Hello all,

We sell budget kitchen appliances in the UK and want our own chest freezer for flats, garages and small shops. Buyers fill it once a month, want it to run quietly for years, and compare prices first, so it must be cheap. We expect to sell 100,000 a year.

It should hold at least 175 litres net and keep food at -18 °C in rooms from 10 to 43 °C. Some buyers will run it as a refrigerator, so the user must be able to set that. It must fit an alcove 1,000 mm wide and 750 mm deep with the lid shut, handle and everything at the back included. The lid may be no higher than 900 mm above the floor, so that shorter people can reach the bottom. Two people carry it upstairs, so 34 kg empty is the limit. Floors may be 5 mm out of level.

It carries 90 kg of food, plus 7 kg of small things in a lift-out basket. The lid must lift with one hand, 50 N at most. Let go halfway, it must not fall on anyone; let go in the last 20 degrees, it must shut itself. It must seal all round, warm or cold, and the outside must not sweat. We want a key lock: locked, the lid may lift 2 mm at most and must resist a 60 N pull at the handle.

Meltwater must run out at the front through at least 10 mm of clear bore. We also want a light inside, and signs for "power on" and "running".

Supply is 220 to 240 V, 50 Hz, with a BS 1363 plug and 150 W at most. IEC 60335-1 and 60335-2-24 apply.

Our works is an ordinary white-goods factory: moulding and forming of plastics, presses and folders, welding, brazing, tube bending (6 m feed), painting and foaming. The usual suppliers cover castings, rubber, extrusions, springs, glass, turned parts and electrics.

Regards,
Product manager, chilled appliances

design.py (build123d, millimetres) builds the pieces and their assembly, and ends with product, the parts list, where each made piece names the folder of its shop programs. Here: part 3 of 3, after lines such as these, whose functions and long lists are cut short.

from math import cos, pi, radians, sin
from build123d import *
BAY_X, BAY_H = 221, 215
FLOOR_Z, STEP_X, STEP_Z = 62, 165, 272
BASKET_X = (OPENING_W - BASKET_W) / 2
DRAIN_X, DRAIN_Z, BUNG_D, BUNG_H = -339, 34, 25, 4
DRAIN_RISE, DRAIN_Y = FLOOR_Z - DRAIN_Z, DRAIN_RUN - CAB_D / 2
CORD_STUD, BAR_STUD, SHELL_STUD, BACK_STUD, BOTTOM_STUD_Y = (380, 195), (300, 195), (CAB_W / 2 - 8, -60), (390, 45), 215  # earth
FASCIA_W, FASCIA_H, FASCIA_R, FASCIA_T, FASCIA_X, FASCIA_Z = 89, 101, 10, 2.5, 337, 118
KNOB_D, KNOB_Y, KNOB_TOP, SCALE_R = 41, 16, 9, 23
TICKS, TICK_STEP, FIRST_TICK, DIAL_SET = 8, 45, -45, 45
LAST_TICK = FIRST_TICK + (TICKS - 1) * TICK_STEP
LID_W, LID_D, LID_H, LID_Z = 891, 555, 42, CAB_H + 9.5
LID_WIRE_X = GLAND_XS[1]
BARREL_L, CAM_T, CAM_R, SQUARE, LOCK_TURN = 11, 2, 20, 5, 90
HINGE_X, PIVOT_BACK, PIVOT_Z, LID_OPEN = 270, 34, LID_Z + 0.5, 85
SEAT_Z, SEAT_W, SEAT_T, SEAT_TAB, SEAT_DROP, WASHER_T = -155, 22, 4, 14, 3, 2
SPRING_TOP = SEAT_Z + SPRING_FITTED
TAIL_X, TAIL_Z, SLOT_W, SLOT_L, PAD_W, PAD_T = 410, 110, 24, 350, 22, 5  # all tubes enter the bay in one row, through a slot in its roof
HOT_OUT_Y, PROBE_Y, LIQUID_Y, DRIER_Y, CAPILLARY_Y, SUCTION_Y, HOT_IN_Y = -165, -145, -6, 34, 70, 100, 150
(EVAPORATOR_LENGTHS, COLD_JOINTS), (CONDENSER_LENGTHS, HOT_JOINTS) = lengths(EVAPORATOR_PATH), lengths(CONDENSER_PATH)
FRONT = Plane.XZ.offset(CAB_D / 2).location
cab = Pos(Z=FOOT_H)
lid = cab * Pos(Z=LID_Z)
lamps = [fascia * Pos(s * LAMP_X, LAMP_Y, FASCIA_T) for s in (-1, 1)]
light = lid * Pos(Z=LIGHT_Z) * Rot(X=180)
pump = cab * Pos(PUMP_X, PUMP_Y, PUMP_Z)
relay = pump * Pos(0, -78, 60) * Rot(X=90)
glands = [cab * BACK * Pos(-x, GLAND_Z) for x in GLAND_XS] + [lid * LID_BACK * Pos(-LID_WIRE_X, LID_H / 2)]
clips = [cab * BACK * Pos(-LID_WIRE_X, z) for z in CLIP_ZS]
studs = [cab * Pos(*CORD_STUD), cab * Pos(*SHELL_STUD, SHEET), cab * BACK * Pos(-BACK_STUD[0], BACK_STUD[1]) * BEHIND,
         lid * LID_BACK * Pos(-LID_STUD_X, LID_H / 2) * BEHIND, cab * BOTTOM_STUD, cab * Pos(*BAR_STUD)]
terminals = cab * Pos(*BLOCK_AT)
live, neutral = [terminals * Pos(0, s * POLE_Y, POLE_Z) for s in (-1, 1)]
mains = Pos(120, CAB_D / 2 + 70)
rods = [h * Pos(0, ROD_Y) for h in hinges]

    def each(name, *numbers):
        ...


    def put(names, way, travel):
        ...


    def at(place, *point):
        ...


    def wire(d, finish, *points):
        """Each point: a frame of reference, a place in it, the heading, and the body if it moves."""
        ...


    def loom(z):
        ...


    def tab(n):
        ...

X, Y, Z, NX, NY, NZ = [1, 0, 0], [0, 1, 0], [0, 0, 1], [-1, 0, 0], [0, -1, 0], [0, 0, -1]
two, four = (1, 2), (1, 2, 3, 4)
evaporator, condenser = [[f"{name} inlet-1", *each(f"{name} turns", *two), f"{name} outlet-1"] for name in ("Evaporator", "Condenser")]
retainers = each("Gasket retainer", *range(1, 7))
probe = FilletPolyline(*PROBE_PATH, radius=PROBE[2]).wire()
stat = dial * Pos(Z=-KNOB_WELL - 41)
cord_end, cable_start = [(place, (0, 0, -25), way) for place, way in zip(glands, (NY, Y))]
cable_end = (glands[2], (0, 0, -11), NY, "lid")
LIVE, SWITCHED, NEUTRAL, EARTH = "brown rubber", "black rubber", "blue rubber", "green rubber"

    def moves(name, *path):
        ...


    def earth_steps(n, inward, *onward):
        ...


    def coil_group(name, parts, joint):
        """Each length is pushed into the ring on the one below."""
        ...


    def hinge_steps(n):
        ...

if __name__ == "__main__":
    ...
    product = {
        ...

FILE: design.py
        "stops": [
            {"joint": "lid", "at": 0, "between": ["Long gasket-1", "Rim-1"]},
            {"joint": "lid", "at": LID_OPEN, "between": ["Hinge pin-3", "Hinge channel-1"]},
            *[{"joint": "basket", "at": end, "between": ["Basket-1", "Rim-1"]} for end in (0, 2 * BASKET_X)],
            *[{"joint": "dial", "at": tick - DIAL_SET, "between": ["Knob-1", "Fascia-1"]} for tick in (FIRST_TICK, LAST_TICK)],
        ],
        "loops": [{"between": [f"rod {n}", "frame"], "type": "slot", "at": at(rods[n - 1], 0, 0, SEAT_Z - SEAT_T / 2), "axis": X, "along": Z} for n in two],
        "bends": [[f"{name} gasket-{n}", "Rim-1"] for name in ("Long", "Short") for n in two],  # the rim folds the bellows as the lid shuts
        "springs": [{"copy": f"Spring-{n}", "from": ["frame", at(rods[n - 1], 0, 0, SEAT_Z)], "to": [f"rod {n}", at(rods[n - 1], 0, 0, SPRING_TOP)]} for n in two],
        "cables": [
            wire(6.5, "white rubber", (mains, (25, 0, 10), X), (glands[0], (0, 0, 40), NY), cord_end),  # 3 x 0.75 mm2, and 1.8 m long
            wire(2.2, LIVE, cord_end, (live, (-5, 0, 3), NZ)),
            wire(2.2, NEUTRAL, cord_end, (neutral, (-5, 0, 3), NZ)),
            wire(2.2, EARTH, cord_end, (studs[0], (0, 4.5, 0.4), NY)),  # alone on its stud; the base leads on to the earth bar
            wire(2.2, EARTH, tab(0), (cab, (BAY_X + 15, 170, 18), NY), *loom(18), (pump, (30, -125, 20), X), (pump, (30, -78, 55), Y)),
            wire(2.2, EARTH, tab(1), (cab, (BAY_X + 15, 170, 28), NY), *loom(28), (stat, (0, 12, 0), NY)),
            wire(2.2, EARTH, tab(2), (cab, (BAY_X + 20, BOTTOM_STUD_Y, 24), NX), (studs[4], (0, -4.5, 0.4), Z)),
            wire(2.2, EARTH, tab(4), (cab, (BACK_STUD[0], 255, 20), Y), (studs[2], (0, 4.5, 0.4), Z)),
            wire(2.2, EARTH, tab(5), (cab, (390, 120, 10), NY), (cab, (410, -30, 10), NY), (studs[1], (-4.5, 0, 0.4), X)),
            wire(2.2, LIVE, (live, (5, 0, 3), Z), *loom(36), (stat, (-9, -10, 0), NY)),
            wire(2.2, NEUTRAL, (neutral, (5, 0, 3), Z), *loom(42), (relay, (-8, 0, 38), Y)),
            wire(2.2, SWITCHED, (stat, (9, -10, 0), Y), (relay, (8, 0, 38), Y)),
            wire(1.5, LIVE, (stat, (-9, -10, 0), Y), (lamps[0], (-2, 0, -29), NY)),
            wire(1.5, SWITCHED, (stat, (9, -10, 0), Y), (lamps[1], (2, 0, -29), NY)),
            *[wire(1.5, NEUTRAL, (place, (x, 0, -29), Y), (relay, (-8, 0, 38), Y)) for place, x in zip(lamps, (2, -2))],
            *[wire(2, finish, (pole, (0, 0, 3), Z), (terminals, (0, 55, z), Y), cable_start)  # led back first, clear of the hot discharge line
              for finish, pole, z in ((LIVE, live, 34), (NEUTRAL, neutral, 28))],
            wire(2, EARTH, tab(3), cable_start),
            wire(5, "white rubber", cable_start, (glands[1], (0, 0, 24), Y), (glands[1], (0, 30, 45), Z),  # to the lid, 3 x 0.5 mm2
                 *[(place, (0, y, 4.5), Z) for place in clips for y in (-20, 20)], (glands[2], (0, -45, 70), Z), (glands[2], (0, 0, 28), NY, "lid"), cable_end),
            wire(2, EARTH, cable_end, (studs[3], (4.5, 0, 0.4), X, "lid")),
            *[wire(2, finish, cable_end, (lid, (LID_WIRE_X - 1.2 * s, 15, LID_H / 2), NY, "lid"),
                   (lid, (LID_WIRE_X - 15, 1.2 * s, LID_H / 2), NX, "lid"), (lid, (15, 1.2 * s, LID_H / 2), NX, "lid"),
                   (light, (0, -1.2 * s, 0), NZ, "lid")) for finish, s in ((LIVE, -1), (NEUTRAL, 1))],
            # the thermostat's sensing tube, which carries no current; putty closes the guide's mouth round it
            wire(2, "copper", (stat, (16, 5, 20), X), (cab, (TAIL_X - 30, HOT_OUT_Y, FASCIA_Z + KNOB_Y), Y),  # it keeps off the condenser's tail
                 *[(cab, tuple(probe @ t), list(probe % t)) for t in (0, 0.2, 0.43, 0.47, 0.5, 0.58, 0.63, 0.97)]),
        ],
        "order": [
            put("Shell-1", Z, 10),
            put("Back panel-1", Z, 760), put(each("Nut strip", *two), Z, 20), put(each("Nut strip", 3, 4), NX, 20),
            {"group": "rail", "steps": [put("Foot rail-1", Z, 10), put(each("Rivet nut", *two), NZ, 15)]},
            put("Bottom-1", Z, 760), *earth_steps(5, X), put("@rail", Z, 760), put(each("Floor screw", *two), NZ, 20),
            coil_group("Condenser", condenser, HOT_JOINTS[0]), put("@condenser", Z, 760),
            put("Drain elbow-1", Y, 20), put("Drain bush-1", NY, 20), put(each("Channel plate", *two), NY, 20), put("Keeper plate-1", Y, 20),
            coil_group("Evaporator", evaporator, COLD_JOINTS[0]),
            {"group": "exchanger", "steps": [put("Exchanger-1", Z, 10), moves("Capillary-1", [-20, 0, 0])]},
            {"group": "liner", "steps": [
                put("Liner wall-1", Z, 10), put("Liner back-1", Z, 700), put("Liner floor-1", NZ, 250),
                put("@evaporator", Z, 600),  # the coil is sprung open to pass over the liner, and drawn tight by its tape
                put("Probe guide-1", X, 60), put(["Inlet connector-1", "Suction connector-1"], NY, 30), moves("@exchanger", [0, -16, 0], [60, 0, 0])]},
            put("@liner", Z, 720), put("Drain bush-2", Z, 700), put("Rim-1", Z, 40),
            moves("Tube seal-1", [-25, 0, 0], [0, 0, -240]), moves("Tube seal-2", [4, 0, 0], [0, 0, -200], [-50, 0, 0], [0, 0, -40]),
            put("Cabinet foam-1", NZ, 760),  # injected through the bottom while the cabinet stands on its head, it rises in place
            put("Fill plug-1", NZ, 10), *earth_steps(3, NY, [0, 0, -100]),
            {"group": "unit", "steps": [
                put("Compressor-1", Z, 10), put(each("Rubber mount", *four), NZ, 30), put(["Suction line-1", "Discharge line-1"], Y, 30),
                put("Line connector-1", Z, 30), put("Start relay-1", NY, 30), put("Compressor base-1", NZ, 30),
                put(each("Rivet nut", 3, 4), NZ, 15), *earth_steps(1, Z), *earth_steps(6, Z),
                put(each("Mount sleeve", *four), Z, 25), put(each("Mount washer", *four), Z, 10), put(each("Mount bolt", *four), NZ, 35),
                put(each("Mount nut", *four), Z, 12),
                put(["Terminal block-1", *each("Terminal", *two)], Z, 20), put(each("Block screw", *two), Z, 20)]},
            put(each("Cord gland", *two), Y, 20), {"put": each("Gland nut", *two), "path": [[0, -40, 0], [0, 0, -100]]},
            put("@unit", NZ, 200), put(each("Base screw", *four), NZ, 20), *earth_steps(2, Z, [40, 0, 0]),
            {"group": "drier", "steps": [put("Drier-1", Z, 10), put("Liquid line-1", Z, 20)]}, moves("@drier", [0, 0, 13], [70, 0, 0]),
            *[{"group": f"foot {n}", "steps": [put(f"Foot-{n}", Z, 10), put(f"Foot nut-{n}", Z, 35)]} for n in four],
            *[put(f"@foot {n}", NZ, 45) for n in four],
            {"group": "knob", "steps": [put("Knob-1", Z, 10), put("Knob ring-1", Y, 15)]},
            {"group": "controls", "steps": [
                put("Fascia-1", Z, 10), put(["Thermostat-1", "Thermostat shaft-1"], Y, 30), put("Thermostat nut-1", NY, 30), put("@knob", NY, 30),
                *[put([f"{name} bezel-1", f"{name} lamp-1"], NY, 40) for name in ("Power", "Running")], put(each("Bezel nut", *two), Y, 35)]},
            # before the bay is shut, it is wired, and the circuit is evacuated and charged with 55 g of R600a
            put("@controls", NY, 60), put("Vent cover-1", X, 20), put(each("Vent screw", *four), X, 20),
            put("Keeper-1", NY, 20), put(each("Keeper screw", *two), NY, 20),
            put("Drain cap-1", NY, 20), put("Drain plug-1", Z, 700), put("Basket-1", Z, 200), put("Key-1", Z, 200),
            {"group": "lock", "steps": [
                put("Lock housing-1", Z, 10), put(["Lock body-1", "Lock plug-1"], NY, 20), put("Lock nut-1", Y, 20), put("Cam-1", Y, 20),
                put("Cam washer-1", Y, 10), put("Cam screw-1", Y, 20)]},
            {"group": "gasket", "steps": [put(each("Long gasket", *two), Z, 20), put("Short gasket-1", NX, 30), put("Short gasket-2", X, 30)]},
            {"group": "panel", "steps": [put("Inner panel-1", Z, 10), put("Lamp plate-1", Z, 20)]},
            {"group": "lid", "steps": [
                put("Lid skin-1", Z, 10), put(each("Leaf plate", *two), NY, 20), put("Handle plate-1", Y, 20), put("Cord gland-3", Y, 20),
                put("Gland nut-3", NY, 20), *earth_steps(4, NY), put("End cap-1", NX, 20), put("End cap-2", X, 20), put("@panel", NZ, 20),
                put("Lid foam-1", NZ, 60),  # poured into the open skin, it rises once the fixture has closed the panel on it
                put(retainers, NZ, 20), put("@gasket", NZ, 20), put("Lid lamp-1", NZ, 20), put("Diffuser-1", NZ, 20), put(each("Diffuser screw", *two), NZ, 20),
                put("@lock", NY, 30), put(each("Handle screw", 3, 4), NY, 30),
                put("Handle-1", NY, 40), put(each("Handle screw", 1, 2), NY, 30), put("Handle cover-1", NY, 30)]},
            put("@lid", Z, 60),
            *hinge_steps(1), *hinge_steps(2),
            put(each("Cable clip", *two), Y, 20), put("Mains plug-1", Z, 50),
        ],
        "show": [
            {"move": {"dial": -45}, "seconds": 0.8}, {"light": True, "seconds": 0.4}, {"move": {"lid": LID_OPEN}, "seconds": 1.6},
            {"move": {"basket": 300}, "seconds": 0.7}, {"move": {"basket": 0}, "seconds": 0.7}, {"move": {"lid": 0}, "seconds": 1.4},
            {"move": {"lock": LOCK_TURN}, "seconds": 0.6},
        ],
        "carries": [{"on": ["Basket-1"], "newtons": 80}, {"on": ["Liner floor-1"], "newtons": 1000}],
        "spec": {
            "volts": 230, "watts": 120,
            "loads": [{"on": "Handle-1", "newtons": 70, "way": Z}],
            "flows": [{"of": "water", "bar": 0.01, "in": at(cab, DRAIN_X, DRAIN_Y, FLOOR_Z - 13), "out": at(cab * FRONT, DRAIN_X, DRAIN_Z, -13), "bore": 10}],
        },
    }
